**Background**

A toy company wants a remote control robot puppy for children from five years. It should run about on the floor, lie down and get up like a pet, and let the child pose its head and ears. The maker is a toy moulder that assembles by hand. It has no two-shot injection presses, and it cuts metal bar to length but doesn't turn or mill metal.

**Goals**

- Runs forwards and backwards at 0.15 m/s or more on hard floors and short carpet, and turns on the spot.
- Crouches and rises on command: the body sinks at least 20 mm front and rear, each move takes less than 1 s, and both poses hold without current.
- The head turns by hand at least 35° each way and the ears at least 12°. They stay where they are put.
- Barks and lights its eyes.
- A hand-held remote gives nine commands, and the puppy obeys it from ahead, from either side and from behind.
- Plays for one hour on a 4.5 V set of household cells.

**Constraints**

- 100,000 a year. Works cost with remote, without cells: EUR 11 at most.
- Standing with its head straight, no more than 250 mm long, 140 mm wide and 220 mm high. Remote no more than 90 × 50 × 30 mm.
- Puppy and remote with cells: 550 g at most.
- EN 71-1. Besides, nose, tail, ears and legs bear a pull of 70 N along them, and each eye a push of 70 N.
- A child who forces a leg round with 0.5 N m must break nothing.
- Survives a fall from a 0.75 m table.
- Cells can be changed at home, but only with a tool.
- Used indoors.

---

**Rolling, not walking**

The first question is what moves the puppy. A 65 mm leg that swings 50° makes a stride of 2 × 65 × sin 25° = 55 mm. Even at a trot, with two strides a cycle, 0.15 m/s needs 1.4 cycles a second from four legs that also lift. Turning on the spot would need the two sides driven apart. I put wheels in the paws instead, and use the legs only for posture.

Each hind paw gets a driven 24 mm wheel with its own motor, so wheels that run against each other spin the puppy. The front paws must then slide sideways. A castor would do that while standing, but in the crouch its leg tilts by 50° and the swivel axis with it. A wheel with rollers round its rim turns about a crosswise axis, which the tilt doesn't change. Each front wheel has two staggered rows of four rollers.

A brushed motor of size 130 runs at about 9,000 rpm under load. Gears of 8:36, 10:36 and 10:34 give 55:1, so the wheel turns at 163 rpm and the puppy runs at 163/60 × π × 24 mm = 0.2 m/s. I expect 35 mN m at the wheel, or 35/12 = 2.9 N at the tyre. With half of the 4.2 N weight on the hind pair, a tyre grips with about 1 N, so it slips before the teeth suffer. A motor in the torso would have to send its drive through a moving hip. So each wheel's motor sits in its thigh, two idlers carry the drive down the shank, and only its lead passes through the hollow hip hub.

**Lying down with one motor**

A motor in each leg would need four gear trains and current to hold a pose. One motor and a crank on each side do the job for less. The crank has a radius of 7 mm and lies 16.5 mm from the hip. Its pin runs in a slotted hip lever and swings it by 2 × asin(7/16.5) = 50°. A crossed side bar, 71 mm between its eyes, swings the shoulder the other way, so the legs spread. On the floor the shoulders sink about 28 mm and the hips 23 mm. The paws are trimmed to clear the floor in that pose.

Both poses lie at the crank's dead points, where the legs' load points through the crank's axis. No brake or current is needed. The slotted lever also divides the turn unevenly: 130° down and 230° up. Lifting 4.2 N by 26 mm over 4.0 rad takes 27 mN m on average; I estimate a peak of 48. The gearbox gives 148:1 and should deliver 80 mN m continuously and 120 briefly. At 61 rpm the puppy rises in 0.63 s and drops in 0.36 s. The drop is the harder half for the drive, with an estimated 94 mN m.

Children hold legs. If they do so in mid-stroke, a toothed clutch on the crank's shaft should slip at 160 to 210 mN m. At a dead point it can't, because the crank has no lever arm. So each lever drives its leg through two sprung pawls in 24 notches, meant to click over at 0.4 N m. That is 6 N at the paw and nearly 30 N in the side bar.

**Skins, bearings and the maker's limits**

At 100,000 a year the shells are injection moulded in ABS with walls of mostly 2 mm, which suits falls and keeps the mass down. The torso splits into left and right halves, so each can be finished with its own legs and linkage. Hubs, levers, gears and cranks are acetal, which runs on steel pins and in ABS seats without ball bearings.

Two-shot moulding is out, so each tyre is a separate TPE ring stretched 5% over its rim, and the orange nose, ears and collar are pieces of their own. With no turning or milling, the crank's shaft is drawn 2.5 mm hexagon bar sawn to length: its flats key the cranks and the clutch's hub. All gear pins and wheel axles are bought steel dowels.

The EUR 11 decides how much is shared. One compound gear serves in seven places and one motor size in three. Cranks, hubs, side bars and shoulder levers are the same left and right. It also settles infrared over radio for the remote, and two leaf switches on a cam in place of position sensors.

**Head, ears and tail**

The neck leans 30° forward and turns in the collar. An O-ring under the torso's deck gives the friction, and lugs stop the turn at 40° each way, before the wires twist too far. Each ear turns on a cone in the skull with a smaller O-ring, and stops at about 15°.

Infrared needs a view. The eyes look 48° outward, so a receiver behind each dark dome covers front and side, and a third looks out through a window in the nape. Pale rings round the domes guide the eyes' light out. Behind each dome's flange stand two posts of a ribbed carrier, which take a push to its screws. The tail is hollow TPE: its 14 mm wide root sits behind a 10 mm opening, with a peg of each torso half through it.

**Cells, wires and boards**

Two wheel motors at 0.35 A each use 0.7 Ah in an hour. Three AAA cells would save nearly 40 g, but at this drain I don't trust them for the hour. Three AA cells weigh 69 g and lie low in the belly. Their door has a tongue in front and a captive screw behind.

The main board has seven plugs and limits each motor to 0.9 A. The wheel leads run behind fences on the battery tray, clear of the cranks. A 28 mm speaker sits behind slots in the chest. The remote has nine separate keys on one silicone mat and runs on two AAA cells.

**Closing it up**

Legs, gearbox, head and tray are built as units. Each torso half takes its hubs, legs, levers and bar. Tray, gearbox, speaker, tail and head go into the left half; the main board takes its plugs outside and slides in last. Five screws close the torso, two of them reached through tubes in the right legs. For service those screws free the right half with its legs.

**Check against the brief**

- Speed: on hard floors met by calculation with fresh cells, 0.2 m/s against 0.15. The limit takes about 6,600 rpm; whether the motors still reach that late in the hour is to be tested. On short carpet missed, as the hind soles clear the floor by only about 1 mm. Even a short pile is usually deeper, so the soles are likely to drag: before release the hind tyres must stand further out of them, by an amount to be found in runs on carpet. A larger tyre alone won't do: the boss of the last idler's pin begins 13.5 mm from the axle, so the tyre's radius of 12 mm can grow by only about 1 mm. Nor can the sole just be cut higher, as the shroud round the wheel's gear reaches about 11 mm below the axle. Wheel gear, idlers and paw have to be laid out anew together. The model doesn't have this change yet. Turning on the spot: to be tested.
- Crouch: met by calculation, 28 mm in front and 23 mm behind (at least 20), in 0.36 s down and 0.63 s up (under 1). At the dead points both poses hold without current; how far the crank overruns them is to be measured.
- Head and ears: met, 40° (at least 35°) and about 15° (at least 12°). Whether the friction lasts is to be tested.
- Bark and eye lights: provided for by speaker and light guides; the lights and circuits aren't in the model yet.
- Nine commands: met. Reception all round: to be tested.
- One hour on 4.5 V: to be tested.
- Size: met, about 226 × 123 × 200 mm (at most 250 × 140 × 220); remote 80 × 44 × 24.5 mm (90 × 50 × 30).
- Mass: 480 g by estimate, of 550; to be weighed.
- Pulls and pushes of 70 N, the fall and EN 71-1: to be tested. An ear pulled with the body held puts about 5 N m on the neck, the hardest case.
- Forced leg: the pawls should let go at 0.4 N m, below the 0.5; to be tested, together with the motor's lead, which a hind leg twists as it clicks round.
- Cells behind a tool: met, a screw holds each door, the remote's too.
- EUR 11: not costed; bought parts, moulding and hand assembly must be added up before release. Shared gears and motors, infrared and plain bearings serve it.

I accept some weak spots. The drop loads the posture drive above its continuous 80 mN m for a moment. A leg that has clicked round must be clicked back by hand. The side bar should buckle at about 80 N, against nearly 30 N from one leg. Runs and turns are only timed, so they will drift as the cells run down.

design.py (build123d, millimetres) builds the pieces and their assembly, and ends with product, the parts list, where each made piece names the folder of its shop programs. Its other words: bodies: what moves as one, the first standing still; joins: how the copies of a body hold; joints: a tree, each at 0 in the pose drawn; stops: copies that meet at the end of a range; loops: pins that close a linkage; couples: gears, screws, belts and cables; rolls: how it runs on the floor; cables: drawn only; order: each copy with the way it comes from, and how far; show: about six seconds of the product at work; along: threaded on before the wire is fixed; beside: lies by the product; bends: pressed aside as the other moves; yearly: how many are made in a year; spec: the ratings, loads, sizes and flows of such a product; drives: what moves each axis. Part 1 of 4:

FILE: design.py
import functools
import math
from bisect import bisect
from itertools import accumulate, count

from build123d import *


def spot(length, angle):
    return Vector(length * math.cos(math.radians(angle)), length * math.sin(math.radians(angle)))


def heading(a, b):
    return math.degrees(math.atan2(b.Y - a.Y, b.X - a.X))


def meeting(a, from_a, b, from_b, side):
    """The point at two given distances from a and b."""
    span = (b - a).length
    return a + spot(from_a, heading(a, b) + side * math.degrees(math.acos((from_a ** 2 + span ** 2 - from_b ** 2) / (2 * from_a * span))))


# Mouldings
WALL, THIN = 2, 1.5
DRAFT, SKIN_DRAFT = 0.6, 1.5  # degrees
RELIEF = 0.5  # raised panels and grooves
FIT, PLAY, LEAD_IN = 0.1, 0.2, 0.4
LIP, LIP_INSET = 1.2, 0.95
FAR = 65  # beyond every skin
# Tapping screws ST2.2 (ISO 7049) and their bosses
SCREW_D, SCREW_SHORT, SCREW_LONG = 2.2, 6.5, 9.5
PILOT, CLEARANCE_HOLE, RECESS = 1.75, 2.4, 4.5
BOSS, SLEEVE, SPIGOT, SEAT = 4.4, 7, 1, 1.6

# Skeleton. Torso, legs and gearing are drawn from the side: x to the rear, y up, z to the dog's left.
SHOULDER_HEIGHT = 80
HIP = Vector(77, -4)  # from the shoulder axis
ELBOW, FRONT_AXLE = Vector(10, -31), Vector(-8, -69)  # from the shoulder axis
HOCK, HIND_AXLE = Vector(10, -33), Vector(-3, -64)  # from the hip axis
FRONT_PARTING, HIND_PARTING = 42, 44  # middle plane to the legs' partings
SHOULDER_FACE, HIP_FACE, LEG_GAP = 29.5, 22, 0.5  # middle plane to the torso's seats
NECK_FOOT, NECK_LEAN, NECK_SWING = Vector(-12, 30), 30, 40  # middle of the collar's seat
HEAD_CENTRE, HEAD_PITCH, HEAD_TURN = Vector(-32, 77), 5, 19

# Sculpted bodies: a row (ax, ay, bx, by, height, fullness) is a section that arches from a to b over the parting;
# a row (x, y) is a round tip.
TORSO = [(4, 45, -33, 23, 22, 2), (9, 42, -34, 18, 24, 2), (16, 39, -34, 0, 28, (2.1, 2.5)), (22, 37, -25, -18, 30, (2.3, 2.8)),
         (28, 35, -3, -28, 30, (2.5, 2.8)), (36, 33, 24, -26, 28.5, 2.7), (48, 32, 48, -25, 27, 2.9), (66, 34, 69, -28, 26, 3),
         (86, 28, 88, -25, 24, 2.9), (98, 16, 99, -14, 18, 2.5), (103, 1)]
UPPER_ARM = [(0, 20.5), (-14.5, 14.5, 14.5, 14.5, 9.5, 2.4), (-20.5, 0, 20.5, 0, 12, 2.6), (-16, -14, 20, -12, 11.5, 2.6),
             (-7, -24, 20, -22, 10, 2.6), (1, -33, 18, -31, 7, 2.4), (10, -38)]
FOREARM = [(-3, -40, 20, -42, 12, 2.8), (-6, -46, 14, -49, 10, 2.8), (-11, -52, 9, -55, 10.5, 2.6), (-19, -57, 7, -60, 14.5, 2.4),
           (-22, -64, 7, -65, 16.5, 2.4), (-24, -73, 8, -73, 18, 2.4)]
THIGH = [(0, 23), (-16, 16, 16, 16, 12.5, 2.6), (-23, 0, 23, 1, 16, 3), (-20, -15, 24, -12, 16.5, 3.2), (-10, -28, 23, -25, 16, 3.2),
         (-1, -35, 18, -34, 11.5, 2.8), (9, -38)]
SHANK = [(-3, -33, 22, -39, 10, 3), (-9, -42, 18, -49, 11, 3), (-18, -47, 14, -57, 13, 3), (-22, -56, 12.5, -65, 15, 3),
         (-15, -67, 8, -72.5, 13, 3), (-6, -75)]
TAIL = [(88, 20, 93, 8, 6, 2), (97, 25, 103, 12, 7, 2), (110, 29, 116, 18, 6, 2), (122, 35, 128, 28, 4, 2), (131, 44, 136, 40, 3, 2),
        (136, 47)]
# The head is drawn from the front: x to the dog's left, y up, z forward from the seam. A seventh number is the snout's height.
FACE = [(0, -42), (-17, -40, 17, -40, 24, 2.2, 1), (-30, -33, 30, -33, 39, 2.2, 4), (-38, -22, 38, -22, 43, 2.1, 10),
        (-41, -10, 41, -10, 41, 2.1, 14), (-42, -2, 42, -2, 39, 2, 10), (-41, 6, 41, 6, 39, 2, 3), (-38, 17, 38, 17, 38, 2, 1),
        (-31, 29, 31, 29, 32, 2, 0), (-18, 39, 18, 39, 19, 2, 0), (0, 43)]
SKULL_DEPTH = [13, 26, 36, 40, 41, 41, 38, 30, 17]  # behind the seam, at the face's rows
SKULL = [FACE[0], *[(*row[:4], depth, 2.1) for row, depth in zip(FACE[1:], SKULL_DEPTH)], FACE[-1]]
SNOUT_WIDTH = 17
NOSE = [(0, 7), (-6.5, 5.5, 6.5, 5.5, 5.5, 2.4), (-8.5, 1.5, 8.5, 1.5, 7, 2.6), (-5, -4.5, 5, -4.5, 5.5, 2.4), (0, -7.5)]
EAR = [(2, 21), (-9, 15, 13, 16, 6, 2.4), (-15, -1, 19.5, 2, 8, 2.6), (-12, -20, 24.5, -15, 8.5, 2.8), (-8, -35, 27, -32, 8.5, 2.8),
       (-2, -47, 23, -45, 7, 2.6), (10, -51.5)]

# Face
MASK = [(0, 13), (8, 14.5), (17, 19), (24, 22.5), (31, 23), (42, 20), (46, 5), (42, -10), (32, -12), (26, -9.5), (20, -3), (15, 2.5),
        (8, 5), (0, 5.5)]
MASK_DEPTH, MASK_END = 0.8, (6.5, 28, 19)  # at the temples it ends on an arc: y, z and radius
SMILE, SMILE_WIDTH = [(-13, -25.5), (0, -31), (13, -25.5)], 2.4
CHEEK, CHEEK_REAR, CHEEK_DEPTH = [(29.6, -26.6), (45, -24), (45, -3), (39.2, -3), (37.8, -14.8), (32.4, -20.3)], 10, 0.3
NOSE_SEAT = Vector(0, -15, 50)
EYE, EYE_OUT, EYE_UP = Vector(29, 5, 25), 48, 9  # centre, and the degrees at which it looks out and up
EYE_RING, EYE_DOME, EYE_PROUD, EYE_BULGE = 25, 18.5, 0.7, 2.8
EYE_SEAT, EYE_FLANGE, EYE_LAP = -3.3, 1.2, 1.5
# Front face, size, screws' x, the windows' inner edge and height
CARRIER_Z, CARRIER, CARRIER_SCREW, CARRIER_WINDOW = 17, (53, 22), 7, (11.5, 14)
CARRIER_RIB, CARRIER_CROSS = 4.5, 10.5  # the ribs' height and the cross ribs' x
EYE_BOARD, BOARD_THICK = (57, 20), 1.2
# The infrared window in the back of the head: its seat on the board, its size and heights at rim and crown
NAPE, NAPE_WINDOW, NAPE_BOARD, NAPE_SCREW = Vector(0, 2, -33.1), (12, 7.6, 8.6), (25, 12), 9.8
HEAD_SCREWS, HEAD_JOINT = [(x * way, y) for x, y in ((19, 27), (29, -15)) for way in (1, -1)], 8
# Ears
EAR_PIVOT, EAR_UP, EAR_BACK, EAR_SWING = Vector(35, 20, -11), 26, 8, 15
EAR_BOW, EAR_CREST, EAR_LIFT = 75, -14, 6.5  # bent to this radius about this height, so far off the head
EAR_LINE = [(-11, -40), (-5, -37), (1, -41), (8, -43.5), (17, -42.5), (28, -38)]
EAR_EDGES = [[(-9, 9), (-12.4, -2), (-10.8, -14), (-8.4, -27), (-6, -37.3)],
             [(7, 10), (11, 2.7), (15.8, -11.8), (21, -27.6), (23.4, -40.8)]]
EAR_GROOVE = 0.9
EAR_SCOOP = [(-3, -8), (1, -14), (3, -25), (0.5, -31), (-3.5, -21)]
EAR_TAB = (12, -46, 8, 2.4)
LINER, EAR_PINS = 0.4, [(12, -8), (8, -32)]  # the liner's share of the ear's height
EAR_SEAT, EAR_HUB, EAR_CONE = -4, 8, 30  # the cone seat's inner end, its size there and its half angle
EAR_PEG, EAR_PEG_CORNER = 5, 0.5  # the peg's hexagon: across the flats, and the radius of its corners
EAR_PEG_HEAD, EAR_RING, EAR_STOP, EAR_STOP_D = 2.4, 9, 9.8, 2.4
ORING_CORD, ORING_SQUEEZED = 1.5, 1.25
# Neck and collar, along the neck's axis from the collar's seat
NECK_D, NECK_SPIGOT, NECK_WIRES = 29, 22, 7
NECK_SCREWS, NECK_BOSS, NECK_TOP, NECK_SEAT = [(2, 7.1), (2, -7.1)], 6.4, 10.6, 13.2
COLLAR = [(24.7, 0), (23.3, 4.6), (20, 7.8), (17.3, 7.2)]  # one section all round
COLLAR_PAD, COLLAR_PAD_HIGH = 70, 0.4  # a raised pad on each side, in degrees
COLLAR_PEG, COLLAR_PEG_D, RETAINER_D, RETAINER_THICK, RETAINER_LUG = 16.2, 5, 26.4, 3.6, 26
NECK_END = -WALL - ORING_SQUEEZED
DECK = 2.8  # the torso's wall under the collar, outside the O-ring

# Torso
YOKE = [(-40, 4), (-31, 4), (-28, 14), (-20, 17), (-16, 11), (-4, 19), (-7, 23.5), (2.5, 30.5), (10, 37.5), (18.5, 33.5), (25, 33.5),
        (25, 50), (-40, 50)]
ARCH = [(54, 2), (48.5, 4), (50, 15), (58, 21.5), (73, 25.5), (87, 22), (96, 14), (90, 7)]
ARCH_SLOT = [(50.7, 7), (51.7, 12.5), (55, 17), (57, 15.5), (54, 11), (52.5, 6.5)]
STRIPE, BELLY_LINE, DIMPLE = (19, 56, -3, 1.5), (20, 56, -20.4, -19.6), (-25, -19, -5.7, -0.5)
SHOULDER_RIM, SHOULDER_SOCKET, RIM_HIGH = 22.5, 21.2, 1
HIP_BARREL, HIP_SOCKET, BARREL_FOOT = 21.6, 24, 10
# X, y, height of the wall there
TORSO_SCREWS = [(-23, 7.5, 16), (-2.8, -18.4, 27.5), (20, 31, 10), (70, 27.5, 14), (94.5, -4, 20)]
TAIL_ROOT, TAIL_ANGLE, TAIL_NECK, TAIL_FLANGE, TAIL_CORE = Vector(96.5, 16.5), 23, 10, 14, (6.5, 2.5, 27)
TAIL_BLOCK, TAIL_PEG, TAIL_PEG_AT = 9, 3.5, TAIL_ROOT + spot(-5, TAIL_ANGLE)
SPEAKER_AT, SPEAKER_ANGLE, SPEAKER_D, SPEAKER_RIM, SPEAKER_H = Vector(-19, -13.5), 230, 28, 1.1, 5
SPEAKER_PADS = [(9, 1.6), (9, -1.6)]
SOUND_SLOTS, SOUND_SLOT = (1, 4.5, 8), (1.7, 9)  # places along the speaker, width and half length
MAIN_BOARD_X, MAIN_BOARD_FOOT, MAIN_BOARD = -4, -13, (31, 35)
# Battery bay for three AA cells (IEC 60086 LR6). It is drawn from above: z up from the door's seat.
AA, AAA = (14.3, 50.3, 5.1), (10.3, 44.3, 3.7)
TRAY_FLOOR, TRAY_FRONT, CELL_PITCH, DOOR, ROOF = -26, 2.5, 14.8, 1.6, 1
CONTACT_T, CONTACT_W, CONTACT_DROP, CONTACT_TOP = 0.3, 8.6, 3.7, 4.6
TANG_W, TANG_OFFSET, TANG_END, TANG_HOLE = 2.3, 3.15, 9.5, (1, 2.5)
POLE_GUARD = (1, 4.6, 5.8)  # a rib beside each plus contact keeps a reversed cell off it: its height and its two sides
CELL_SPRING, CELL_SPRING_FITTED, CELL_SPRING_FREE = (0.5, 7, 4), 2.6, 7  # wire, base and tip
BAY_LONG, REMOTE_BAY = (cell[1] + CELL_SPRING_FITTED + 2 * CONTACT_T for cell in (AA, AAA))
LOW_CELL = CELL_PITCH / 2
TOP_CELL = LOW_CELL + CELL_PITCH * math.sin(math.radians(60))
TRAY_REAR, TRAY_HALF, TRAY_LUG = TRAY_FRONT + BAY_LONG, CELL_PITCH + THIN + FIT, (24, 48, 19, 11)  # the lug's two ends, reach and height
DOOR_TONGUE, DOOR_SCREW, DOOR_TAIL, SUNK_HEAD = (10, 1.2), 4.6, 8.4, 3.8  # width and thickness; screw and end from the bay's rear
DOOR_LAP, REMOTE_LAP, DOOR_BAR, DOOR_RIBS = 3, 1.5, 2.4, (4.3, 3.2)  # the tongues' laps; the heights of the middle and the side ribs
RIBBON = (35.5, 8, 0.15)  # front edge, width and thickness
WIRE_FENCE, WIRE_HOOKS, WIRE_HOOK = (14, 52, 1.2), (20, 33, 46), (3, 13.4, 4)  # ends and thickness; places; width, reach and height
DOOR_HOLE, SCREW_WAIST = 1.9, (1.5, 2)  # the screw cuts its way through the door and stays captive by its waist
SWITCH_X, SWITCH, SWITCH_LEVER, SWITCH_TRAVEL, SWITCH_PITCH = 72, (12.7, 6.9, 8), (4, 3, 4), 4, 4.7

# Legs
ARM_PATCH = [(-14, 12), (-7, 16.5), (0.6, 17.5), (5, 3), (-4, -2)]
THIGH_PATCH = [(-17, 21), (-8, 27), (2, 27), (3, 15), (-1, 7), (-8, 9)]
ELBOW_R, KNUCKLE, LEG_BARREL = 13, (7, 200, 8, 6.5), 18.5  # the knuckle's distance, direction, radius and half width
HOCK_R, TOE_HALF, TOE_HIGH = 12.5, 8, 1.2
FRONT_TOE, HIND_TOE = [(-30, -72), (-30, -50), (-12, -53), (-8, -72)], [(-28, -64), (-26, -42), (-11, -46), (-10, -68)]
# X, y, height of the wall there
FRONT_SCREWS, HIND_SCREWS = [(10, -31, 10), (0, -52, 8)], [(10, 10, 12), (-8.5, -20.5, 9), (-14, -52.5, 9)]
HOOD_RIM, SOLE_SLOT = 0.5, 29
BRIM = (3, 1.6)  # round the front paw's mouth: height, and how far it stands out
DRIVER_WAY = 4.6  # through the right legs to the torso's screws
HEEL_FLAT, TOE_FLAT = (-43, 10), (-144, 11)  # direction and distance from the axle: they clear the floor in the crouch
# Omni wheel of the front paw
OMNI_R, OMNI_CORE, OMNI_ROW, OMNI_HALF, OMNI_SPIGOT = 11, 10.5, 3.8, 11.3, 5.6
ROLLERS, ROLLER_ORBIT, ROLLER_LONG, ROLLER_PIN = 4, 7.9, 7.6, (1.5, 10)
WHEEL_D, TYRE_BORE, TYRE_Z = 24, 15.4, (-4.5, 3.5)
PIN_D, PIN_SEAT, PIN_BOSS, OMNI_AXLE, WHEEL_AXLE = 2, 1.96, 4, 30, 20  # ISO 2338 pins
GRIP_BORE, GRIP_LONG, GRIP_BOSS = 1.97, 3, 5  # the seat of the one pin that is held at one end only

# Gearing
MODULE, PRESSURE_ANGLE, BACKLASH, SHIFT = 0.5, 20, 0.06, 0.4
WHEEL_PINION, POSTURE_PINION, BIG, SMALL, IDLER, LAST, WHEEL_GEAR = 8, 12, 36, 10, 28, 38, 34  # teeth
GEAR_BORE, PINION_BORE = 2.05, 1.95
FACE_WIDTH, PINION_WIDTH, GEAR_STEP, FIRST_GEAR = 2.5, 3.5, 3, 2  # the first wheel lies so far off the motor's face
# Size 130
MOTOR_D, MOTOR_FLATS, MOTOR_LONG, MOTOR_CAP, MOTOR_NOSE, MOTOR_SHAFT, MOTOR_TABS, MOTOR_TAB_X = 20.1, 15.1, 25, 5, (6.1, 1.6), 5.5, 2, 6.6
CAPACITOR = (4, 1.8, 5.3, 0.5)  # across the tags: size, thickness, distance from the axis and leads


def centres(pinion, wheel, shift=SHIFT):
    return MODULE * ((pinion + wheel) / 2 + shift)


MOTOR_RPM = 9000
WHEEL_RATIO = BIG / WHEEL_PINION * BIG / SMALL * WHEEL_GEAR / SMALL  # 55:1
POSTURE_RATIO = BIG / POSTURE_PINION * (BIG / SMALL) ** 2 * LAST / SMALL  # 148:1
THIGH_WAY, THIGH_MOTOR_Z = -73, 7.8
THIGH_MOTOR = spot(6, THIGH_WAY)
THIGH_GEARS = [THIGH_MOTOR + spot(centres(WHEEL_PINION, BIG), THIGH_WAY)]
THIGH_GEARS += [THIGH_GEARS[0] + spot(centres(SMALL, BIG), -70)]
THIGH_IDLERS = [THIGH_GEARS[1] + spot(centres(SMALL, IDLER), -92)]
THIGH_IDLERS += [meeting(THIGH_IDLERS[0], centres(IDLER, IDLER, 0), HIND_AXLE, centres(IDLER, WHEEL_GEAR, 0), -1)]
IDLER_Z = THIGH_MOTOR_Z + FIRST_GEAR - 2 * GEAR_STEP
THIGH_PINS = [(15, 14), (11.5, 14), (IDLER_Z + FACE_WIDTH + PLAY, 10), (8.5, 10)]  # upper end and length
# Cranks, hubs and side bars
CRANK_R, CRANK_REACH, CRANK_WAY, CRANK_PIN = 7, 16.5, 120, 4
CRANK_JOURNAL, CRANK_WEB, CRANK_Z, HEX = 6.4, 10, (8.2, 12.9), 2.5
CRANK = HIP + spot(CRANK_REACH, CRANK_WAY)
LEG_SWING = 2 * math.degrees(math.asin(CRANK_R / CRANK_REACH))
SLOT_WAY = CRANK_WAY - LEG_SWING / 2  # standing, the crank is at its dead point
# Hubs and levers are drawn with z outward from the torso's seat.
HUB_D, HUB_BORE, HUB_WINDOW, THRUST_RING = 17, 12.6, (8, 0.8), 22  # the window passes a motor's plug: its size and offset
HUB_FLAT, HUB_FLATS = 1.2, (90, 180, 270)  # depth, and degrees from the post
HUB_PLATE, HUB_POST, POST_ORBIT = 2.2, 5, 6
POST_HIGH, POST_SOCKET = 15.5, 3
FLANGE_Z, HUB_END = -WALL - FIT - HUB_PLATE, LEG_GAP + WALL
LEVER_Z = FLANGE_Z - FIT - PLAY - HUB_PLATE
LEVER, LEVER_PIN, LEVER_DISC, LEVER_BORE = 15, 4.4, 16.6, 9.2
SKID_START, SKID_ASIDE = 19, 3.2  # a rib beside each side of the hip lever's slot: from the hip, and from the slot's middle
# Each lever drives its hub through two sprung pawls, which click over at about 0.4 N m: 6 N at the paw, 30 N in the side bar.
RATCHET_R, NOTCHES, NOTCH_FLANK = 10.4, 24, 50
NOTCH, PAWL_NOSE = (0.95, 0.1), (0.8, 0.5)  # depth, and width at that depth: the nose is a little wider, and presses
PAWL, PAWL_SPAN, PAWL_SPOKE = (10.9, 2, 4.5), 75, 6  # inner radius, thickness and depth; degrees from spoke to nose
ARM_LEVER_WAY = heading(Vector(), HIP) + math.degrees(math.acos(2 * LEVER / HIP.length)) + LEG_SWING / 2
THIGH_LEVER_WAY = ARM_LEVER_WAY - LEG_SWING - 180  # the bar crosses over, so that the legs spread and close together
ARM_PAWLS, THIGH_PAWLS = 157.5, 225  # degrees from a hub's post to the pawls' spoke
ARM_POST_WAY, THIGH_POST_WAY = ARM_LEVER_WAY - ARM_PAWLS, THIGH_WAY + 180
ARM_PIN, THIGH_PIN = spot(LEVER, ARM_LEVER_WAY), HIP + spot(LEVER, THIGH_LEVER_WAY)
BAR_LONG, BAR_THICK, BAR_EYE, BAR_WASHER = (THIGH_PIN - ARM_PIN).length, 2.8, 8, 6.5
BAR_WAIST, BAR_BELLY, BAR_JOG = (8, 5.2), (22, 9), (32, 42)  # distance from the hip's pin and width; the jog's two ends
BAR_Z = (HIP_FACE + FLANGE_Z, HIP_FACE - WALL - FIT - PLAY)  # its eye at the hip
BAR_UNDERSIDE = [(-FAR, BAR_Z[1]), (BAR_LONG - BAR_JOG[1], BAR_Z[1]), (BAR_LONG - BAR_JOG[0], BAR_Z[1] - BAR_THICK),
                 (BAR_LONG - BAR_WAIST[0], BAR_Z[1] - BAR_THICK), (BAR_LONG - BAR_WAIST[0] + THIN, BAR_Z[0]), (BAR_LONG + FAR, BAR_Z[0])]
# Posts stop the levers just beyond their swing, and so hold the slots over the crank pins while the torso is closed.
# Axis, seat, the lever's last direction and the way it was turning
LEVER_ENDS = [(Vector(), SHOULDER_FACE, ARM_LEVER_WAY, 1), (Vector(), SHOULDER_FACE, ARM_LEVER_WAY - LEG_SWING, -1),
              (HIP, HIP_FACE, THIGH_LEVER_WAY + LEG_SWING, 1)]
LEVER_STOP = (17, 3.6, 1.5)  # distance from the axis, size, and degrees to spare
# Posture gearbox
GEAR_LINE, BOX_MOTOR_Z, BOX_WALL = 15.3, 9.4, 1.4
BOX_HALF, BOX_DOME, BOX_GAP = 12.7, 15.7, 0.4
LAST_CENTRES = centres(SMALL, LAST) - FIT / 2  # closer, for the play of the crank's shaft
BOX_GEARS = [Vector(CRANK.X - math.sqrt(LAST_CENTRES ** 2 - (GEAR_LINE - CRANK.Y) ** 2) - k * centres(SMALL, BIG), GEAR_LINE)
             for k in (2, 1, 0)]
BOX_MOTOR = BOX_GEARS[0] - Vector(centres(POSTURE_PINION, BIG), 0)
BOX_GEAR_Z = [BOX_MOTOR_Z + FIRST_GEAR - k * GEAR_STEP for k in range(4)]
BOX_PINS, BOX_PIN = (16.2, 13.4, 11.2), 14  # upper ends, length
BOX_BAY, BOX_SCREWS = (59.4, 80, -8), [(10.6, 10), (82.6, 9), (69, -10.2)]
BOX_LUGS, BOX_PEGS, BOX_POSTS, BOX_SOCKET = [Vector(10.4, 23), Vector(83, 20.3)], (2.8, 3.6), (4, 6), 2.5
BOX_STAYS = [(65,), (15, 80)]  # the directions of the ribs that tie each post to the torso's back
MOTOR_RIBS = [(180, MOTOR_FLATS), (62, MOTOR_D), (-62, MOTOR_D)]  # they centre the can: direction, and the can's size there
HIP_GUARD = (4.7, 6.1, 75, 215)  # inner and outer radius about the hip, and its two ends
CLUTCH_D, CLUTCH_TEETH, CLUTCH_FLANK, DOG_PLATE = 15, 6, 45, 3
CLUTCH_TOOTH = (5.8, 0.5, 0.8)  # inner radius, crest and height
CLUTCH_HUB, CLUTCH_KEYS, CLUTCH_KEY = 5, 3, (3.4, 1.4)  # a key's reach and width
CLUTCH_SPRING, SPRING_FITTED, SPRING_FREE = (0.9, 9, 2), 5.6, 8  # wire, outside, coils
CLUTCH_RING, RING_SEAT = (11.5, 1.3, 0.2), 1.5  # outside, height and thickness; the gear's web under it
CAM_R, CAM_LOBE, CAM_NOSE, CAM_THICK, CAM_LEAD = 4.6, 6.5, 2, 2, -50
LEAF_SWITCH, LEAF_SWITCH_X, LEAF_SWITCH_Z = (4, 5, 5), 5.8, -9.7
LEAVES, FIXED_LEAF = (14, 3, 0.2, 0.6), (8, 0.3)  # length, width, thickness and offset; length and gap

# Remote, drawn from above: z up from its parting. A row is (z, half length, half width)
REMOTE_TOP = [(0, 40, 22), (2.4, 39.1, 21.1), (4.6, 37.1, 19), (6, 34, 15.5)]
REMOTE_BEAD = [(5.9, 33.8, 15.3), (6.5, 33.3, 14.9)], [(6, 32.2, 13.9), (6.6, 32.8, 14.4)]  # its outer and its inner flank
REMOTE_BOTTOM = [(0, 40, 22), (7, 39.3, 21.5), (13, 38, 20.6), (17, 36, 19)]
PAW_X, PAW_TOES, TOE_KEY, OVAL_KEY, OVAL_Y = 15.6, [(-7.2, 2.2, 130), (0, 4.3, 90), (7.2, 2.2, 50)], (7, 4.8), (9.4, 7), -9
PAW_PAD, PAW_PAD_Y = [(-8.7, -9.4), (0, -8.6), (8.7, -9.4), (3.4, -1), (-3.4, -1)], -5
KEY_FOOT, KEY_FLANGE, KEY_TOP, KEY_TRAVEL, KEY_LAP = 3.2, 1, 7.5, 0.8, 0.8
TOE_PLACES = [Location((way * PAW_X + x, y), angle) for way in (-1, 1) for x, y, angle in PAW_TOES]
PAD_PLACES, OVAL_PLACE = [Pos(way * PAW_X, 0) for way in (-1, 1)], Pos(0, OVAL_Y)
KEY_POINTS = [(way * PAW_X + x, y) for way in (-1, 1) for x, y, *_ in (*PAW_TOES, (0, PAW_PAD_Y))] + [(0, OVAL_Y)]
MAT, MAT_THICK, DOME, PILL = (54, 24), 0.9, (5.6, 4, 0.55), (2.4, 0.5)
REMOTE_BOARD = [(-29.5, -12.5), (29.5, -12.5), (29.5, 12.5), (6.5, 12.5), (6.5, 17.5), (-6.5, 17.5), (-6.5, 12.5),
                (-29.5, 12.5)]
REMOTE_PEGS = [(-7, 9.5), (7, 9.5), (0, -1)]
REMOTE_SCREWS, REMOTE_JOINT, REMOTE_PITCH, REMOTE_BAY_X = [(-15.5, 15.2), (15.5, -15.2)], -1.6, 10.8, -25.5
REMOTE_PROPS, TANG_SLOT = [(-22, -3), (19, 0)], (2.7, 0.7)  # posts under the board and slots in it
WINDOW, WINDOW_Z, WINDOW_Y, WINDOW_LAP = (16, 5), -2.5, 19, 1.2
REMOTE_AT = Vector(35, 92)

# Wiring
WIRE, MOTOR_WIRE, CELL_WIRE = 0.8, 1, 1.1  # AWG 30, 26 and 24
CABLE_TIE = (2, 1, 2.5, 4.4)  # bore, band, width and head
# JST series: pitch, length beyond the poles, width, the body's offset, the socket's height and the mated height
JST = {"XH": (2.5, 4.9, 5.75, 0.5, 7, 9.8), "PH": (2, 3.9, 4.5, 0.55, 6, 8), "ZH": (1.5, 3, 3.5, 0.45, 4.5, 6)}
CONNECTORS = {"Battery": ("XH", 2), "Motor": ("PH", 2), "Speaker": ("ZH", 2), "Switch": ("ZH", 3), "Head": ("ZH", 4)}
SOCKETS = {"battery": (-10.4, 12, "Battery"), "left wheel": (-11.4, 4.5, "Motor"), "right wheel": (11.4, 4.5, "Motor"),
           "posture motor": (10, 12, "Motor"), "speaker": (-4.4, 4.5, "Speaker"), "posture switches": (3.6, 4.5, "Switch"),
           "head": (-1, 12, "Head")}  # on the main board
EYE_PADS, LINK_PADS = [(3.6 * (1.5 - k), -6.5) for k in range(4)], [(3.6 * (1 - k), 5) for k in range(3)]  # on the eye board
NAPE_PADS = [(3.6 * (k - 1), 3.6) for k in range(3)]


# Shared forms
def spline(knots, rows):
    """The natural cubic spline through rows of numbers."""
    steps = [b - a for a, b in zip(knots, knots[1:])]
    bends = [[0.0] * len(rows[0]) for _ in rows]
    for _ in range(40):
        for k in range(1, len(rows) - 1):
            g, h = steps[k - 1], steps[k]
            bends[k] = [(6 * ((c - b) / h - (b - a) / g) - g * p - h * q) / (2 * (g + h))
                        for a, b, c, p, q in zip(*rows[k - 1:k + 2], bends[k - 1], bends[k + 1])]

    def at(s):
        k = min(max(bisect(knots, s) - 1, 0), len(steps) - 1)
        h, t = steps[k], (s - knots[k]) / steps[k]
        return [a + (b - a) * t - h * h * t * (1 - t) * (p * (2 - t) + q * (1 + t)) / 6
                for a, b, p, q in zip(rows[k], rows[k + 1], bends[k], bends[k + 1])]
    return at


def surface(rows, bow=0):
    """The point (s along the rows, t from 0 to pi across) of a sculpted body, and the length of s."""
    full = [(*r, *r, 0, 2, 2, 0) if len(r) == 2 else (*r[:5], *(r[5] if isinstance(r[5], tuple) else (r[5], r[5])),
                                                      r[6] if len(r) > 6 else 0) for r in rows]
    for tip in (0, -1):  # the outline runs through a tip from one side to the other
        if len(rows[tip]) == 2:
            beyond = [(r[2], r[3], r[0], r[1], -r[4], r[6], r[5], -r[7]) for r in (full[3:0:-1] if tip == 0 else full[-2:-5:-1])]
            full = beyond + full if tip == 0 else full + beyond
    knots = [0, *accumulate(math.hypot((math.dist(a[:2], b[:2]) + math.dist(a[2:4], b[2:4])) / 2, (a[4] - b[4]) / 2)
                            for a, b in zip(full, full[1:]))]
    first = 3 * (len(rows[0]) == 2)
    row = functools.cache(spline([k - knots[first] for k in knots], full))

    def point(s, t):
        ax, ay, bx, by, high, na, nb, snout = row(s)
        half, c, r = math.hypot(bx - ax, by - ay) / 2, -math.cos(t), math.sin(t)
        n = max((na + nb) / 2 + (nb - na) / 2 * c, 2)
        size = (abs(c) ** n + abs(r) ** n) ** (-1 / n)
        c, r = c * size * (1 - math.tan(math.radians(SKIN_DRAFT)) * r * size * high / half), r * size
        x, y = (ax + bx + c * (bx - ax)) / 2, (ay + by + c * (by - ay)) / 2
        z = r * (high + snout * math.exp(-(c * half / SNOUT_WIDTH) ** 2))
        return Vector(x, y, z + bow * (math.sqrt(EAR_BOW ** 2 - (y - EAR_CREST) ** 2) - EAR_BOW if bow else 0))
    return point, knots[first + len(rows) - 1] - knots[first]


def inward(point, s, t):
    """The unit normal of a sculpted body; it points in or out, depending on the way the rows run."""
    return (point(s + 0.01, t) - point(s - 0.01, t)).cross(point(s, t + 0.002) - point(s, t - 0.002)).normalized()


def body(rows, inset=0.0, bow=0, sections=22, across=14):
    """The sculpted body above z = 0, inset under its skin, with a skirt below the parting that the piece trims off."""
    point, length = surface(rows, bow)
    sense = -math.copysign(1, inward(point, length / 2, math.pi / 2).Z)
    start, end = (1.2 + inset / 3 if len(rows[k]) == 2 else 1.6 * inset for k in (0, -1))
    wires = []
    for k in range(sections + 1):
        s = start + (length - start - end) * k / sections
        turns = [math.pi * j / across for j in range(across + 1)]
        ring = [point(s, t) + inward(point, s, t) * sense * inset for t in turns]
        wide = ring[-1] - ring[0]
        drop = Vector(0, 0, -1.5 - inset / 4) - wide.normalized() * 0.04
        ring = [ring[0] + drop, *ring, ring[-1] + Vector(-drop.X, -drop.Y, drop.Z)]
        if k in (0, sections):  # flat ends, with draft
            out = Vector(wide.Y, -wide.X).normalized()
            out *= math.copysign(1, out.dot(point(s + 1, 0) + point(s + 1, math.pi) - point(s, 0) - point(s, math.pi)) * (1 if k else -1))
            out = (out + Vector(0, 0, 0.03)).normalized()
            if len(rows[-1 if k else 0]) == 2:
                middle = (ring[1] + ring[-2]) / 2
            else:
                middle = max(ring, key=out.dot) if inset > 0 else (point(s, 0) + point(s, math.pi)) / 2
            ring = [p - out * out.dot(p - middle) for p in ring]
        arch = Edge.make_spline(ring, parameters=[-0.6, *range(across + 1), across + 0.6])
        wires.append(Wire([arch, Edge.make_line(ring[-1], ring[0])]))
    return Solid.make_loft(wires)


def rim(rows, inset, steps=24):
    """The outline of a sculpted body on its parting, inset from the skin."""
    point, length = surface(rows)
    sense = -math.copysign(1, inward(point, length / 2, math.pi / 2).Z)
    stations = [length * (k + 0.5) / steps for k in range(steps)]
    points = [point(s, t) + inward(point, s, t) * sense * inset for t, run in ((0, stations), (math.pi, stations[::-1])) for s in run]
    points = [Vector(p.X, p.Y) for p in points]
    if len(rows[0]) == 2:
        return Face(Wire([Edge.make_spline(points, periodic=True)]))
    return Face(Wire([Edge.make_spline(points), Edge.make_line(points[-1], points[0])]))


def scaled(rows, height, fuller=0.0):
    """The same outline with another height and fullness."""
    return [r if len(r) == 2 else (*r[:4], r[4] * height, r[5] + fuller) for r in rows]


def flat(at, z=0):
    x, y, *_ = at
    return Vector(x, y, z)


def post(at, d, root, tip, draft=DRAFT):
    """A boss or core pin from z = root to z = tip, where it is d across."""
    plane, high = Plane(flat(at, root), x_dir=(0.8, 0.6, 0), z_dir=(0, 0, tip - root)), abs(tip - root)
    return Solid.make_cone(d / 2 + high * math.tan(math.radians(draft)), d / 2, high,
                           plane) if draft else Solid.make_cylinder(d / 2, high, plane)


def rod(at, d, z0, z1):
    return post(at, d, z0, z1, 0)


def rib(a, b, thick, root, tip, draft=DRAFT):
    """A straight wall from a to b that rises from z = root to z = tip, where it has its sizes."""
    a, b, high = flat(a, root), flat(b, root), abs(tip - root)
    along, up = (b - a).normalized(), Vector(0, 0, tip - root).normalized()
    grow, long = high * math.tan(math.radians(draft)), (b - a).length
    plane = Plane(a - along * grow - along.cross(up) * (thick / 2 + grow), x_dir=along, z_dir=along.cross(up))
    return Solid.make_wedge(long + 2 * grow, high, thick + 2 * grow, grow, grow, long + grow, thick + grow, plane)


def block(x0, x1, y0, y1, root, tip, draft=DRAFT):
    return rib((min(x0, x1), (y0 + y1) / 2), (max(x0, x1), (y0 + y1) / 2), abs(y1 - y0), root, tip, draft)


def across(at, angle, half, near, far, root, tip, draft=DRAFT):
    """A wall square to the direction angle, between near and far along it."""
    middle, side = flat(at) + spot((near + far) / 2, angle), spot(half, angle + 90)
    return rib(middle - side, middle + side, far - near, root, tip, draft)


def facing(at, angle):
    """The plane through a point of the side view whose normal points along angle."""
    return Plane(flat(at), x_dir=spot(1, angle - 90), z_dir=spot(1, angle))


def prism(face, z0, z1):
    return Solid.extrude(Pos(0, 0, z0) * face, (0, 0, z1 - z0))


def panel(points, corner=1.0, z0=-1, z1=FAR):
    """A prism on a polygon with round corners."""
    with BuildSketch() as outline:
        Polygon(*points, align=None)
        fillet(outline.vertices(), corner)
    return prism(outline.face(), z0, z1)


def barrel(at, radius, high, edge):
    """A drum on the parting with a round edge."""
    with BuildPart() as drum:
        add(post(at, 2 * radius, -2.5, high, SKIN_DRAFT))
        fillet(drum.edges().filter_by(GeomType.CIRCLE).sort_by(Axis.Z)[-1], edge)
    return drum.part


def turned(points, corner=0.0):
    """A solid of revolution about z from (radius, z) corners."""
    with BuildPart() as part:
        with BuildSketch(Plane.XZ) as profile:
            Polygon(*points, align=None)
            if corner:
                fillet([v for v in profile.vertices() if v.X > 0], corner)
        revolve(axis=Axis.Z)
    return part.part


def hollowed(skin, room, inside=()):
    """A half shell: the skin above the parting less its room, with the bosses and ribs that stand in the room or reach past the parting."""
    with BuildPart() as core:
        add(room)
        add(list(inside), mode=Mode.SUBTRACT)
    with BuildPart() as shell:
        add(skin)
        add(block(-200, 200, -200, 200, -FAR, 0, 0), mode=Mode.SUBTRACT)
        add(core.part, mode=Mode.SUBTRACT)
        for feature in inside:
            if feature.bounding_box().min.Z < -0.01:
                add(feature & block(-200, 200, -200, 200, -FAR, 0, 0))
    return shell.part


def tongue(outline):
    """The lip that enters the other half; outline(inset) is the parting's face."""
    return prism(outline(LIP_INSET + FIT / 2) - outline(WALL - FIT / 2), 0, -LIP)


def rebate(outline):
    return prism(outline(LIP_INSET), -1, LIP + FIT)


def boss(at, joint=0.0, top=FAR):
    """Takes a screw's thread; its end is a spigot in the other half's sleeve."""
    return post(at, BOSS, top, joint - SPIGOT)


def pilot(at, joint, depth):
    return post(at, PILOT - 2 * depth * math.tan(math.radians(DRAFT)), joint - SPIGOT - 1, joint - SPIGOT + depth)


def sleeve(at, tip=0.0, top=FAR):
    """Takes a screw's head at the foot of a deep recess."""
    return post(at, SLEEVE, top, tip)


def mouth(at, d, z):
    """The lead-in chamfer of a hole that runs up from z."""
    return post(at, d - 2 * FIT, z, z + LEAD_IN + FIT, 45)


def sleeve_bores(at, tip=0.0, socket=SPIGOT, socket_d=BOSS):
    seat, bore = tip + socket + SEAT, socket_d + 1.5 * FIT
    return [post(at, bore, tip - 0.5, tip + socket), rod(at, CLEARANCE_HOLE, tip, seat + 1), post(at, RECESS, FAR, seat),
            mouth(at, bore, tip)]


def ring_sector(at, inner, outer, first, last):
    """The face between two radii and two directions."""
    ways = first, (first + last) / 2, last
    out, back = [flat(at) + spot(outer, way) for way in ways], [flat(at) + spot(inner, way) for way in ways[::-1]]
    return Face(Wire([Edge.make_three_point_arc(*out), Edge.make_line(out[-1], back[0]), Edge.make_three_point_arc(*back),
                      Edge.make_line(back[-1], out[0])]))


def flipped(part, plane=Plane.XY):
    with BuildPart() as other:
        add(part)
        mirror(about=plane, mode=Mode.REPLACE)
    return other.part


def gear_room(teeth):
    return MODULE * (teeth + 2) + 2 * BOX_GAP


def toothed(teeth, z0, z1, shift=0.0):
    """Involute teeth; the first one points along x."""
    alpha, pitch = math.radians(PRESSURE_ANGLE), MODULE * teeth / 2
    base, root, tip = pitch * math.cos(alpha), pitch - MODULE * (1.25 - shift), pitch + MODULE * (1 + shift / 2)
    involute = lambda a: math.tan(a) - a
    at_pitch = (math.pi / 2 + 2 * shift * math.tan(alpha) - BACKLASH / MODULE) / teeth
    half = lambda r: math.degrees(at_pitch + involute(alpha) - involute(math.acos(min(base / r, 1))))
    radii = [max(base, root), (max(base, root) + tip) / 2, tip]
    edges = []
    for k in range(teeth):
        rise, fall = ([spot(r, 360 * k / teeth + way * half(r)) for r in radii] for way in (-1, 1))
        gap = [spot(root, 360 * k / teeth + half(root)), spot(root, 360 * (k + 1) / teeth - half(root))]
        edges += [Edge.make_three_point_arc(*rise), Edge.make_line(rise[2], fall[2]), Edge.make_three_point_arc(*fall[::-1]),
                  Edge.make_line(*gap)]
        if base > root:
            edges += [Edge.make_line(fall[0], gap[0]), Edge.make_line(gap[1], spot(base, 360 * (k + 1) / teeth - half(base)))]
    return prism(Face(Wire(edges)), z0, z1)


# Frames
SIDE = Pos(0, 0, SHOULDER_HEIGHT) * Rot(90, 0, 0)
COLLAR_SEAT = SIDE * Pos(NECK_FOOT) * Rot(0, 0, NECK_LEAN) * Rot(-90, 0, 0)
NECK_IN_HEAD = (SIDE * Pos(HEAD_CENTRE) * Rot(0, 0, -HEAD_PITCH) * Rot(0, -90, 0)).inverse() * COLLAR_SEAT
EYE_SEATS = [Pos(way * EYE.X, EYE.Y, EYE.Z) * Rot(0, way * EYE_OUT, 0) * Rot(-EYE_UP, 0, 0) for way in (1, -1)]
EAR_SEATS = [Pos(way * EAR_PIVOT.X, EAR_PIVOT.Y, EAR_PIVOT.Z) * Rot(0, way * (90 + EAR_BACK), 0) * Rot(-EAR_UP, 0, 0) for way in (1, -1)]


def face_outline(inset):
    return rim(FACE, inset)


def eye_bores():
    return [seat * rod((0, 0), EYE_RING + PLAY, EYE_SEAT, 8) for seat in EYE_SEATS]


def make_face_shell():
    """Front half of the head, with the sunk mask, cheeks and smile and the seats of eyes and nose."""
    skin = functools.partial(body, FACE, sections=30, across=20)
    with BuildSketch() as sunk:
        with BuildLine():
            Spline(*MASK, *[(-x, y) for x, y in MASK[-2:0:-1]], periodic=True)
        make_face()
        SlotArc(Edge.make_three_point_arc(*SMILE), SMILE_WIDTH)
    smile, mask = sunk.faces().sort_by(Axis.Y)
    temples = Solid.make_cylinder(MASK_END[2], 2 * FAR, Plane((-FAR, *MASK_END[:2]), x_dir=(0, 0, 1), z_dir=(1, 0, 0)))
    under = skin(MASK_DEPTH)
    with BuildPart() as outside:
        add(skin())
        add([(prism(mask, 2, FAR) & temples) - under, prism(smile, 2, FAR) - under], mode=Mode.SUBTRACT)
        cheek = panel(CHEEK, 0.5, CHEEK_REAR) - skin(CHEEK_DEPTH)
        add([cheek, cheek.mirror(Plane.YZ)], mode=Mode.SUBTRACT)
    eye_pads = [seat * turned([(0, EYE_SEAT), (EYE_RING / 2 + 2, EYE_SEAT), (EYE_RING / 2 + 6, EYE_SEAT + 2.6), (0, EYE_SEAT + 2.6)])
                for seat in EYE_SEATS]
    carrier_screws = [(way * CARRIER_SCREW, EYE.Y) for way in (1, -1)]
    with BuildPart() as face:
        add(hollowed(outside.part, skin(WALL), [*eye_pads, rod(NOSE_SEAT, 30, NOSE_SEAT.Z - WALL, FAR),
                                                *[boss(at, HEAD_JOINT) for at in HEAD_SCREWS],
                                                *[post(at, BOSS, FAR, CARRIER_Z) for at in carrier_screws]]))
        add(tongue(face_outline))
        add(prism(Pos(flat(NOSE_SEAT)) * rim(NOSE, -PLAY, 12), NOSE_SEAT.Z, FAR), mode=Mode.SUBTRACT)
        add([*eye_bores(), rod(NOSE_SEAT, CLEARANCE_HOLE, 0, FAR)], mode=Mode.SUBTRACT)
        add([*[pilot(at, HEAD_JOINT, 14) for at in HEAD_SCREWS],
             *[pilot(at, CARRIER_Z + SPIGOT, 14) for at in carrier_screws]], mode=Mode.SUBTRACT)
    return face.part


def neck_seat():
    """Two spot faces with their screw holes, and the way for the wires: slots that run straight down, and clear the leaning neck."""
    down = spot(-1, 90 - NECK_LEAN - HEAD_PITCH)
    lean, cuts = down.X / down.Y, []
    sizes = [(BOSS + 2 * PLAY, NECK_TOP, 2.5), (CLEARANCE_HOLE, NECK_SEAT, NECK_SEAT - NECK_TOP)]
    for at, d, top, deep in [((-1, 0), NECK_WIRES - 1, NECK_SEAT, 3), *[(at, *size) for at in NECK_SCREWS for size in sizes]]:
        with BuildSketch(Plane.XY.offset(top)) as slot:
            SlotCenterPoint((at[0] + deep * lean / 2, at[1]), at, d)
        cuts += [NECK_IN_HEAD * Solid.extrude(slot.sketch.face(), Vector(down.X, 0, down.Y) * 12)]
    return cuts


def ear_seat(seat):
    """The cone that the ear's hub turns in, and the slot that ends its swing."""
    with BuildPart() as cuts:
        for high in (0, 5):
            with BuildSketch(Plane.XY.offset(EAR_SEAT + high)):
                SlotArc(Edge.make_three_point_arc(*[spot(EAR_STOP, -90 + k * (EAR_SWING - 0.5)) for k in (-1, 0, 1)]),
                        EAR_STOP_D + FIT + 2 * high * math.tan(math.radians(EAR_CONE)))
        loft()
        add(post((0, 0), EAR_HUB, EAR_SEAT + 7, EAR_SEAT, EAR_CONE))
    return [seat * cut for cut in cuts.solids()]


def make_skull():
    """Rear half of the head, with thick pads for the neck and the ears, and the seat of the nape's window and board."""
    pads = [NECK_IN_HEAD * rod((5, 0), 40, 0, NECK_SEAT), *[seat * rod((0, -3), 44, EAR_SEAT, 5) for seat in EAR_SEATS]]
    nape_screws, collar = [(way * NAPE_SCREW, NAPE.Y) for way in (1, -1)], EYE_FLANGE - NAPE.Z
    inside = [*[pad.mirror(Plane.XY) & block(-FAR, FAR, -FAR, FAR, 0, FAR, 0) for pad in pads],
              post(NAPE, NAPE_WINDOW[0] + 2 * WALL, FAR, collar), *[post(at, BOSS, FAR, -NAPE.Z) for at in nape_screws]]
    with BuildPart() as skull:
        add(hollowed(body(SKULL), body(SKULL, WALL, sections=24), inside))
        add([post(NAPE, NAPE_WINDOW[0] + PLAY, FAR, collar), *[pilot(at, SPIGOT - NAPE.Z, 5.9) for at in nape_screws]], mode=Mode.SUBTRACT)
        add(rebate(face_outline), mode=Mode.SUBTRACT)
        add([sleeve(at, -HEAD_JOINT) & (body(SKULL, 1) + block(-FAR, FAR, -FAR, FAR, -FAR, 0, 0)) for at in HEAD_SCREWS])
        for at in HEAD_SCREWS:
            add(sleeve_bores(at, -HEAD_JOINT), mode=Mode.SUBTRACT)
        mirror(about=Plane.XY, mode=Mode.REPLACE)
        add([*neck_seat(), *ear_seat(EAR_SEATS[0]), *ear_seat(EAR_SEATS[1])], mode=Mode.SUBTRACT)
    return skull.part


def make_nose():
    """Screwed to the snout from inside."""
    with BuildPart() as nose:
        add(hollowed(body(NOSE, sections=14), body(NOSE, THIN, sections=14), [post((0, 0), BOSS, FAR, 0)]))
        add(pilot((0, 0), SPIGOT, 5), mode=Mode.SUBTRACT)
    return nose.part


def make_eye_ring():
    """A light guide round the eye, put in from behind."""
    outer, inner, back = EYE_RING / 2, EYE_DOME / 2 + FIT, EYE_SEAT - EYE_FLANGE
    with BuildPart() as ring:
        with BuildSketch(Plane.XZ) as profile:
            Polygon((inner, back), (outer + EYE_LAP, back), (outer + EYE_LAP, EYE_SEAT), (outer, EYE_SEAT), (outer - 0.05, EYE_PROUD - 0.3),
                    (inner + 0.06, EYE_PROUD + 0.3), align=None)
            fillet(profile.vertices().sort_by(Axis.Y)[-2:], 0.5)
        revolve(axis=Axis.Z)
    return ring.part


def make_eye_dome():
    """Dark, but clear to the infrared of the remote."""
    r, seat, top = EYE_DOME / 2, EYE_SEAT - EYE_FLANGE, EYE_PROUD + EYE_BULGE
    with BuildPart() as dome:
        with BuildSketch(Plane.XZ):
            with BuildLine():
                Polyline((r - THIN - 0.08, EYE_PROUD - 0.7), (r - THIN, seat - EYE_FLANGE), (r + EYE_LAP, seat - EYE_FLANGE),
                         (r + EYE_LAP, seat), (r, seat), (r - 0.06, EYE_PROUD))
                TangentArc((0, top), (r - 0.06, EYE_PROUD), tangent=(1, 0))
                TangentArc((0, top - THIN), (r - THIN - 0.08, EYE_PROUD - 0.7), tangent=(1, 0))
                Line((0, top), (0, top - THIN))
            make_face()
        revolve(axis=Axis.Z)
    return dome.part


def make_eye_carrier():
    """Carries the eye board, and presses each eye into its seat above and below the receiver's view."""
    back = EYE_SEAT - 2 * EYE_FLANGE
    (wide, _), (edge, high) = CARRIER, CARRIER_WINDOW
    eyes, middle = [seat * rod((0, 0), 60, back, 20) for seat in EYE_SEATS], (EYE_SEATS[0] * Pos(0, 0, back)).position
    rails = [middle.Y + way * (EYE_DOME / 2 - PLAY) for way in (1, -1)]
    with BuildPart() as carrier:
        with BuildSketch(Plane.XY.offset(CARRIER_Z)):
            with Locations((0, EYE.Y - 1)):
                RectangleRounded(*CARRIER, 0.6)
                with Locations((wide / 2, 0), (-wide / 2, 0)):
                    RectangleRounded(wide - 2 * edge, high, 1, mode=Mode.SUBTRACT)
            for pads in (EYE_PADS, LINK_PADS):  # slots clear the wires' solder joints
                with Locations((0, EYE.Y + pads[0][1])):
                    SlotOverall(2 * pads[0][0] + 4, 4, mode=Mode.SUBTRACT)
            with Locations((CARRIER_SCREW, EYE.Y), (-CARRIER_SCREW, EYE.Y)):
                Circle(CLEARANCE_HOLE / 2, mode=Mode.SUBTRACT)
        extrude(amount=-SEAT)
        for y in rails:  # two posts bear on each dome's flange, and a rib runs from post to post
            add([post((way * middle.X, y), 2.8, CARRIER_Z, CARRIER_Z + 9) - eyes for way in (1, -1)])
            add(rib((-middle.X, y), (middle.X, y), THIN, CARRIER_Z, CARRIER_Z + CARRIER_RIB) - eyes)
        for x in (CARRIER_CROSS, -CARRIER_CROSS):  # cross ribs take a push on an eye to the screws
            add(rib((x, rails[0]), (x, rails[1]), THIN, CARRIER_Z, CARRIER_Z + CARRIER_RIB))
    return carrier.part


def make_nape_window():
    """Dark, but clear to the infrared; the nape board clamps its flange."""
    (d, rim_z, crown), wall = NAPE_WINDOW, EYE_FLANGE
    r = d / 2
    with BuildPart() as window:
        with BuildSketch(Plane.XZ):
            with BuildLine():
                Polyline((r - wall - 0.08, rim_z - 0.9), (r - wall, 0), (r + wall, 0), (r + wall, wall), (r, wall), (r - 0.08, rim_z))
                TangentArc((0, crown), (r - 0.08, rim_z), tangent=(1, 0))
                TangentArc((0, crown - wall), (r - wall - 0.08, rim_z - 0.9), tangent=(1, 0))
                Line((0, crown), (0, crown - wall))
            make_face()
        revolve(axis=Axis.Z)
    return window.part


def screwed_board(size, screw):
    with BuildPart() as board:
        with BuildSketch():
            RectangleRounded(*size, 1)
            with Locations((screw, 0), (-screw, 0)):
                Circle(CLEARANCE_HOLE / 2, mode=Mode.SUBTRACT)
        extrude(amount=BOARD_THICK)
    return board.part


def make_eye_board():
    return screwed_board(EYE_BOARD, CARRIER_SCREW)


def make_nape_board():
    return screwed_board(NAPE_BOARD, NAPE_SCREW)


def ear_parting():
    """All that lies on the head's side of the ear's bent parting."""
    return Solid.make_cylinder(EAR_BOW, 2 * FAR, Plane((-FAR, EAR_CREST, -EAR_BOW), x_dir=(0, 0, -1), z_dir=(1, 0, 0)))

def ear_level(y):
    return math.sqrt(EAR_BOW ** 2 - (y - EAR_CREST) ** 2) - EAR_BOW


@functools.cache
def make_ear_left():
    """The outer shell of the ear, with its lines; it is glued to the liner."""
    with BuildSketch() as lines:
        for line, aside in ((EAR_LINE, Vector(0, -EAR_GROOVE)), *[(edge, Vector(EAR_GROOVE, 0)) for edge in EAR_EDGES]):
            with BuildLine():
                Spline(*line)
                Spline(*[Vector(at) + aside for at in line])
                for at in (line[0], line[-1]):
                    Line(at, Vector(at) + aside)
            make_face()
        with BuildLine():
            Spline(*EAR_SCOOP, periodic=True)
        make_face()
        with Locations(Location(EAR_TAB[:2], 8)):
            SlotOverall(*EAR_TAB[2:])
    under = body(EAR, 0.4, 1)
    with BuildPart() as room:
        add(body(EAR, THIN, 1))
        add([post(at, BOSS, FAR, -10) for at in EAR_PINS], mode=Mode.SUBTRACT)
    with BuildPart() as ear:
        add(body(EAR, 0, 1))
        for outline in lines.faces():
            add(prism(outline, -30, FAR) - under, mode=Mode.SUBTRACT)
        add(ear_parting(), mode=Mode.SUBTRACT)
        add(room.part, mode=Mode.SUBTRACT)
        add([rod(at, PIN_D + FIT, -10, ear_level(at[1]) + 5.5) for at in EAR_PINS], mode=Mode.SUBTRACT)
    return ear.part


def make_ear_right():
    return flipped(make_ear_left(), Plane.YZ)


def peg_hexagon(more=0.0):
    """Keys the peg to the ear, so that the O-ring's drag does not work on the screw."""
    with BuildSketch() as outline:
        RegularPolygon((EAR_PEG + more) / 2, 6, major_radius=False)
        fillet(outline.vertices(), EAR_PEG_CORNER)
    return outline.face()


@functools.cache
def make_ear_liner_left():
    """The inside of the ear, with the cone that it turns on and a smaller one that ends its swing."""
    foot, cone = EAR_SEAT - EAR_LIFT, 4
    with BuildPart() as liner:
        add(body(scaled(EAR, LINER), 0, -1).mirror(Plane.XY))
        add(ear_parting(), mode=Mode.INTERSECT)
        for at, d in (((0, 0), EAR_HUB), ((0, -EAR_STOP), EAR_STOP_D)):
            wide = d / 2 + cone * math.tan(math.radians(EAR_CONE))
            add(Pos(at) * turned([(0, foot), (d / 2, foot), (wide, foot + cone), (wide + 0.1, -2), (0, -2)]))
        add(rib((0, -EAR_HUB / 2), (0, -EAR_STOP), 3, -2, foot + cone + 0.3, SKIN_DRAFT))
        add([rod(at, PIN_D, ear_level(at[1]) - 1, ear_level(at[1]) + 3) for at in EAR_PINS])
        extrude(Pos(0, 0, foot + THIN) * peg_hexagon(FIT), amount=-THIN, taper=-DRAFT, mode=Mode.SUBTRACT)
        add([rod((0, 0), CLEARANCE_HOLE, foot, 0), post((0, 0), RECESS + 2, 0, foot + THIN + SEAT, 10),
             post((0, -EAR_STOP), EAR_STOP_D, 0, foot + 3, 5)], mode=Mode.SUBTRACT)
    return liner.part


def make_ear_liner_right():
    return flipped(make_ear_liner_left(), Plane.YZ)


def make_ear_peg():
    """Held inside the skull by a screw through the ear's cone; it squeezes the O-ring that keeps the ear as set."""
    top = ORING_SQUEEZED + THIN
    with BuildPart() as peg:
        add([rod((0, 0), EAR_RING + 2 * ORING_CORD, -EAR_PEG_HEAD, 0), rod((0, 0), EAR_RING, 0, ORING_SQUEEZED - 2 * PLAY)])
        extrude(peg_hexagon(), amount=top)
        chamfer(peg.edges().group_by(Axis.Z)[-1], 0.3)
        add(rod((0, 0), PILOT, -EAR_PEG_HEAD, top), mode=Mode.SUBTRACT)
    return peg.part


def make_neck():
    """Screwed under the skull; its spigot turns in the collar."""
    outer, spigot, shoulder = NECK_D / 2, NECK_SPIGOT / 2, THIN
    with BuildPart() as neck:
        add(turned([(spigot - WALL, NECK_END), (spigot - 0.06, NECK_END), (spigot, shoulder), (outer, shoulder), (outer - 0.2, 20),
                    (outer - WALL + 0.2, 20),
                    (outer - WALL, shoulder + WALL), (spigot - WALL - 0.08, shoulder + WALL)]))
        for x, y in NECK_SCREWS:  # webs tie each boss to the wall
            add([post((x, y), NECK_BOSS, shoulder + WALL, NECK_TOP - PLAY),
                 rib((x, y), (x, math.copysign(outer - 1.4, y)), THIN, shoulder + WALL, 20)])
            add([rib((-reach, y), (reach, y), THIN, shoulder + WALL, end)
                 for reach, end in ((math.sqrt((outer - 1.2) ** 2 - y ** 2), 20), (math.sqrt((spigot - 1.2) ** 2 - y ** 2), NECK_END))])
        add(NECK_IN_HEAD.inverse() * body(SKULL, -PLAY).mirror(Plane.XY), mode=Mode.SUBTRACT)
        add(rod((0, 0), 40, 15, 25), mode=Mode.SUBTRACT)
        for at in NECK_SCREWS:
            add([post(at, BOSS + PLAY, shoulder + WALL, NECK_TOP), post(at, BOSS + PLAY, shoulder + WALL, NECK_END)])
            add([post(at, PILOT - 0.14, end, shoulder + WALL) for end in (NECK_END, NECK_TOP)], mode=Mode.SUBTRACT)
    return neck.part


def make_neck_retainer():
    """Holds the neck down; it presses an O-ring under the torso's deck, which keeps the head as set."""
    peg = math.degrees(math.asin(COLLAR_PEG_D / 2 / COLLAR_PEG))
    with BuildPart() as retainer:
        with BuildSketch():
            Circle(RETAINER_D / 2)
            for way in (1, -1):  # two lugs meet the collar's long peg
                Polygon((0, 0), *[spot(COLLAR_PEG + 1.5, way * (NECK_SWING + peg + lug)) for lug in (0, RETAINER_LUG)], align=None)
            with Locations((-1, 0)):
                Circle(NECK_WIRES / 2, mode=Mode.SUBTRACT)
            with Locations(*NECK_SCREWS):
                Circle(CLEARANCE_HOLE / 2, mode=Mode.SUBTRACT)
        extrude(amount=-RETAINER_THICK)
    return retainer.part


def make_collar():
    """The neck's bearing; two pegs lock it to the torso."""
    foot, flank, crest, lip = COLLAR
    with BuildPart() as collar:
        with BuildSketch(Plane.XZ) as profile:
            with BuildLine():
                Spline(foot, flank, crest, lip)
                Polyline(lip, (lip[0] - 0.8, THIN), (NECK_SPIGOT / 2 + PLAY, THIN), (NECK_SPIGOT / 2 + PLAY, 0), (lip[0] + 1.5, 0),
                         (lip[0] + 1.8, crest[1] - WALL))
                Spline((lip[0] + 1.8, crest[1] - WALL), (flank[0] - WALL, flank[1] - 0.6), (foot[0] - WALL, 0))
                Line((foot[0] - WALL, 0), foot)
            make_face()
        revolve(axis=Axis.Z)
        for side in (90, 270):
            with BuildSketch(Plane.XZ.rotated((0, 0, side - COLLAR_PAD / 2))):
                with BuildLine():
                    pad = Spline(*[(r + COLLAR_PAD_HIGH, z) for r, z in (foot, flank, (crest[0] + 0.6, crest[1] - 0.6))])
                    Polyline(pad @ 1, (crest[0], crest[1] - 1.2), (flank[0] - 1, flank[1] - 0.3), (foot[0] - 1, 0), pad @ 0)
                make_face()
            revolve(axis=Axis.Z, revolution_arc=COLLAR_PAD)
        add([post((-COLLAR_PEG, 0), COLLAR_PEG_D, 0, -WALL), post((COLLAR_PEG, 0), COLLAR_PEG_D, 0, NECK_END - SEAT)])
    return collar.part


# Torso, tail and battery bay
def deck(depth):
    """All that lies beyond the collar's seat, so far under it."""
    return across(NECK_FOOT, 90 + NECK_LEAN, 45, -depth, 30, 45, -3)


def torso_outline(inset):
    return rim(TORSO, inset, 30) - deck(DECK + FIT)


def torso_openings():
    """The notches at the parting: neck, collar pegs, tail, sound slots and battery bay."""
    neck = Location(facing(NECK_FOOT, 90 + NECK_LEAN))
    holes = (0, NECK_SPIGOT + 2 * PLAY), (COLLAR_PEG, COLLAR_PEG_D + PLAY), (-COLLAR_PEG, COLLAR_PEG_D + PLAY)
    cuts = [neck * rod((x, 0), d, -DECK - PLAY, 1) for x, d in holes]
    # The deck's edge is bevelled underneath, to ride up on the neck's O-ring.
    cuts += [neck * post((0, 0), NECK_SPIGOT, -WALL - PLAY, LEAD_IN + FIT - WALL, 45),
             neck * rib((-RETAINER_D / 2, 0), (RETAINER_D / 2, 0), PLAY, -WALL - FIT, LEAD_IN - WALL, 60)]
    cuts += [across(TAIL_ROOT, TAIL_ANGLE, TAIL_NECK / 2 + FIT, -WALL - 0.5, 0, -3, TAIL_NECK / 2 + FIT),
             Location(facing(TAIL_ROOT, TAIL_ANGLE)) * rod((0, 0), 15, 0, 8)]
    for place in SOUND_SLOTS:
        cuts += [across(SPEAKER_AT + spot(place, SPEAKER_ANGLE + 90), SPEAKER_ANGLE, SOUND_SLOT[0] / 2, 2, 12, -3, SOUND_SLOT[1])]
    top = TRAY_FLOOR + 9
    cuts += [block(TRAY_FRONT - THIN - 3.4, TRAY_REAR + DOOR_TAIL, TRAY_FLOOR - 6, TRAY_FLOOR + 3.5, -3, TRAY_HALF + 2 * PLAY),
             block(TRAY_FRONT - THIN - 0.6, TRAY_REAR + THIN + 1, TRAY_FLOOR + 3, top, -3, TRAY_HALF + 2 * PLAY),
             block(TRAY_REAR, SWITCH_X + SWITCH[1] / 2 + THIN + 0.4, TRAY_FLOOR - 6, TRAY_FLOOR + 3.5, -3, SWITCH[0] / 2 + THIN + 0.4)]
    return cuts
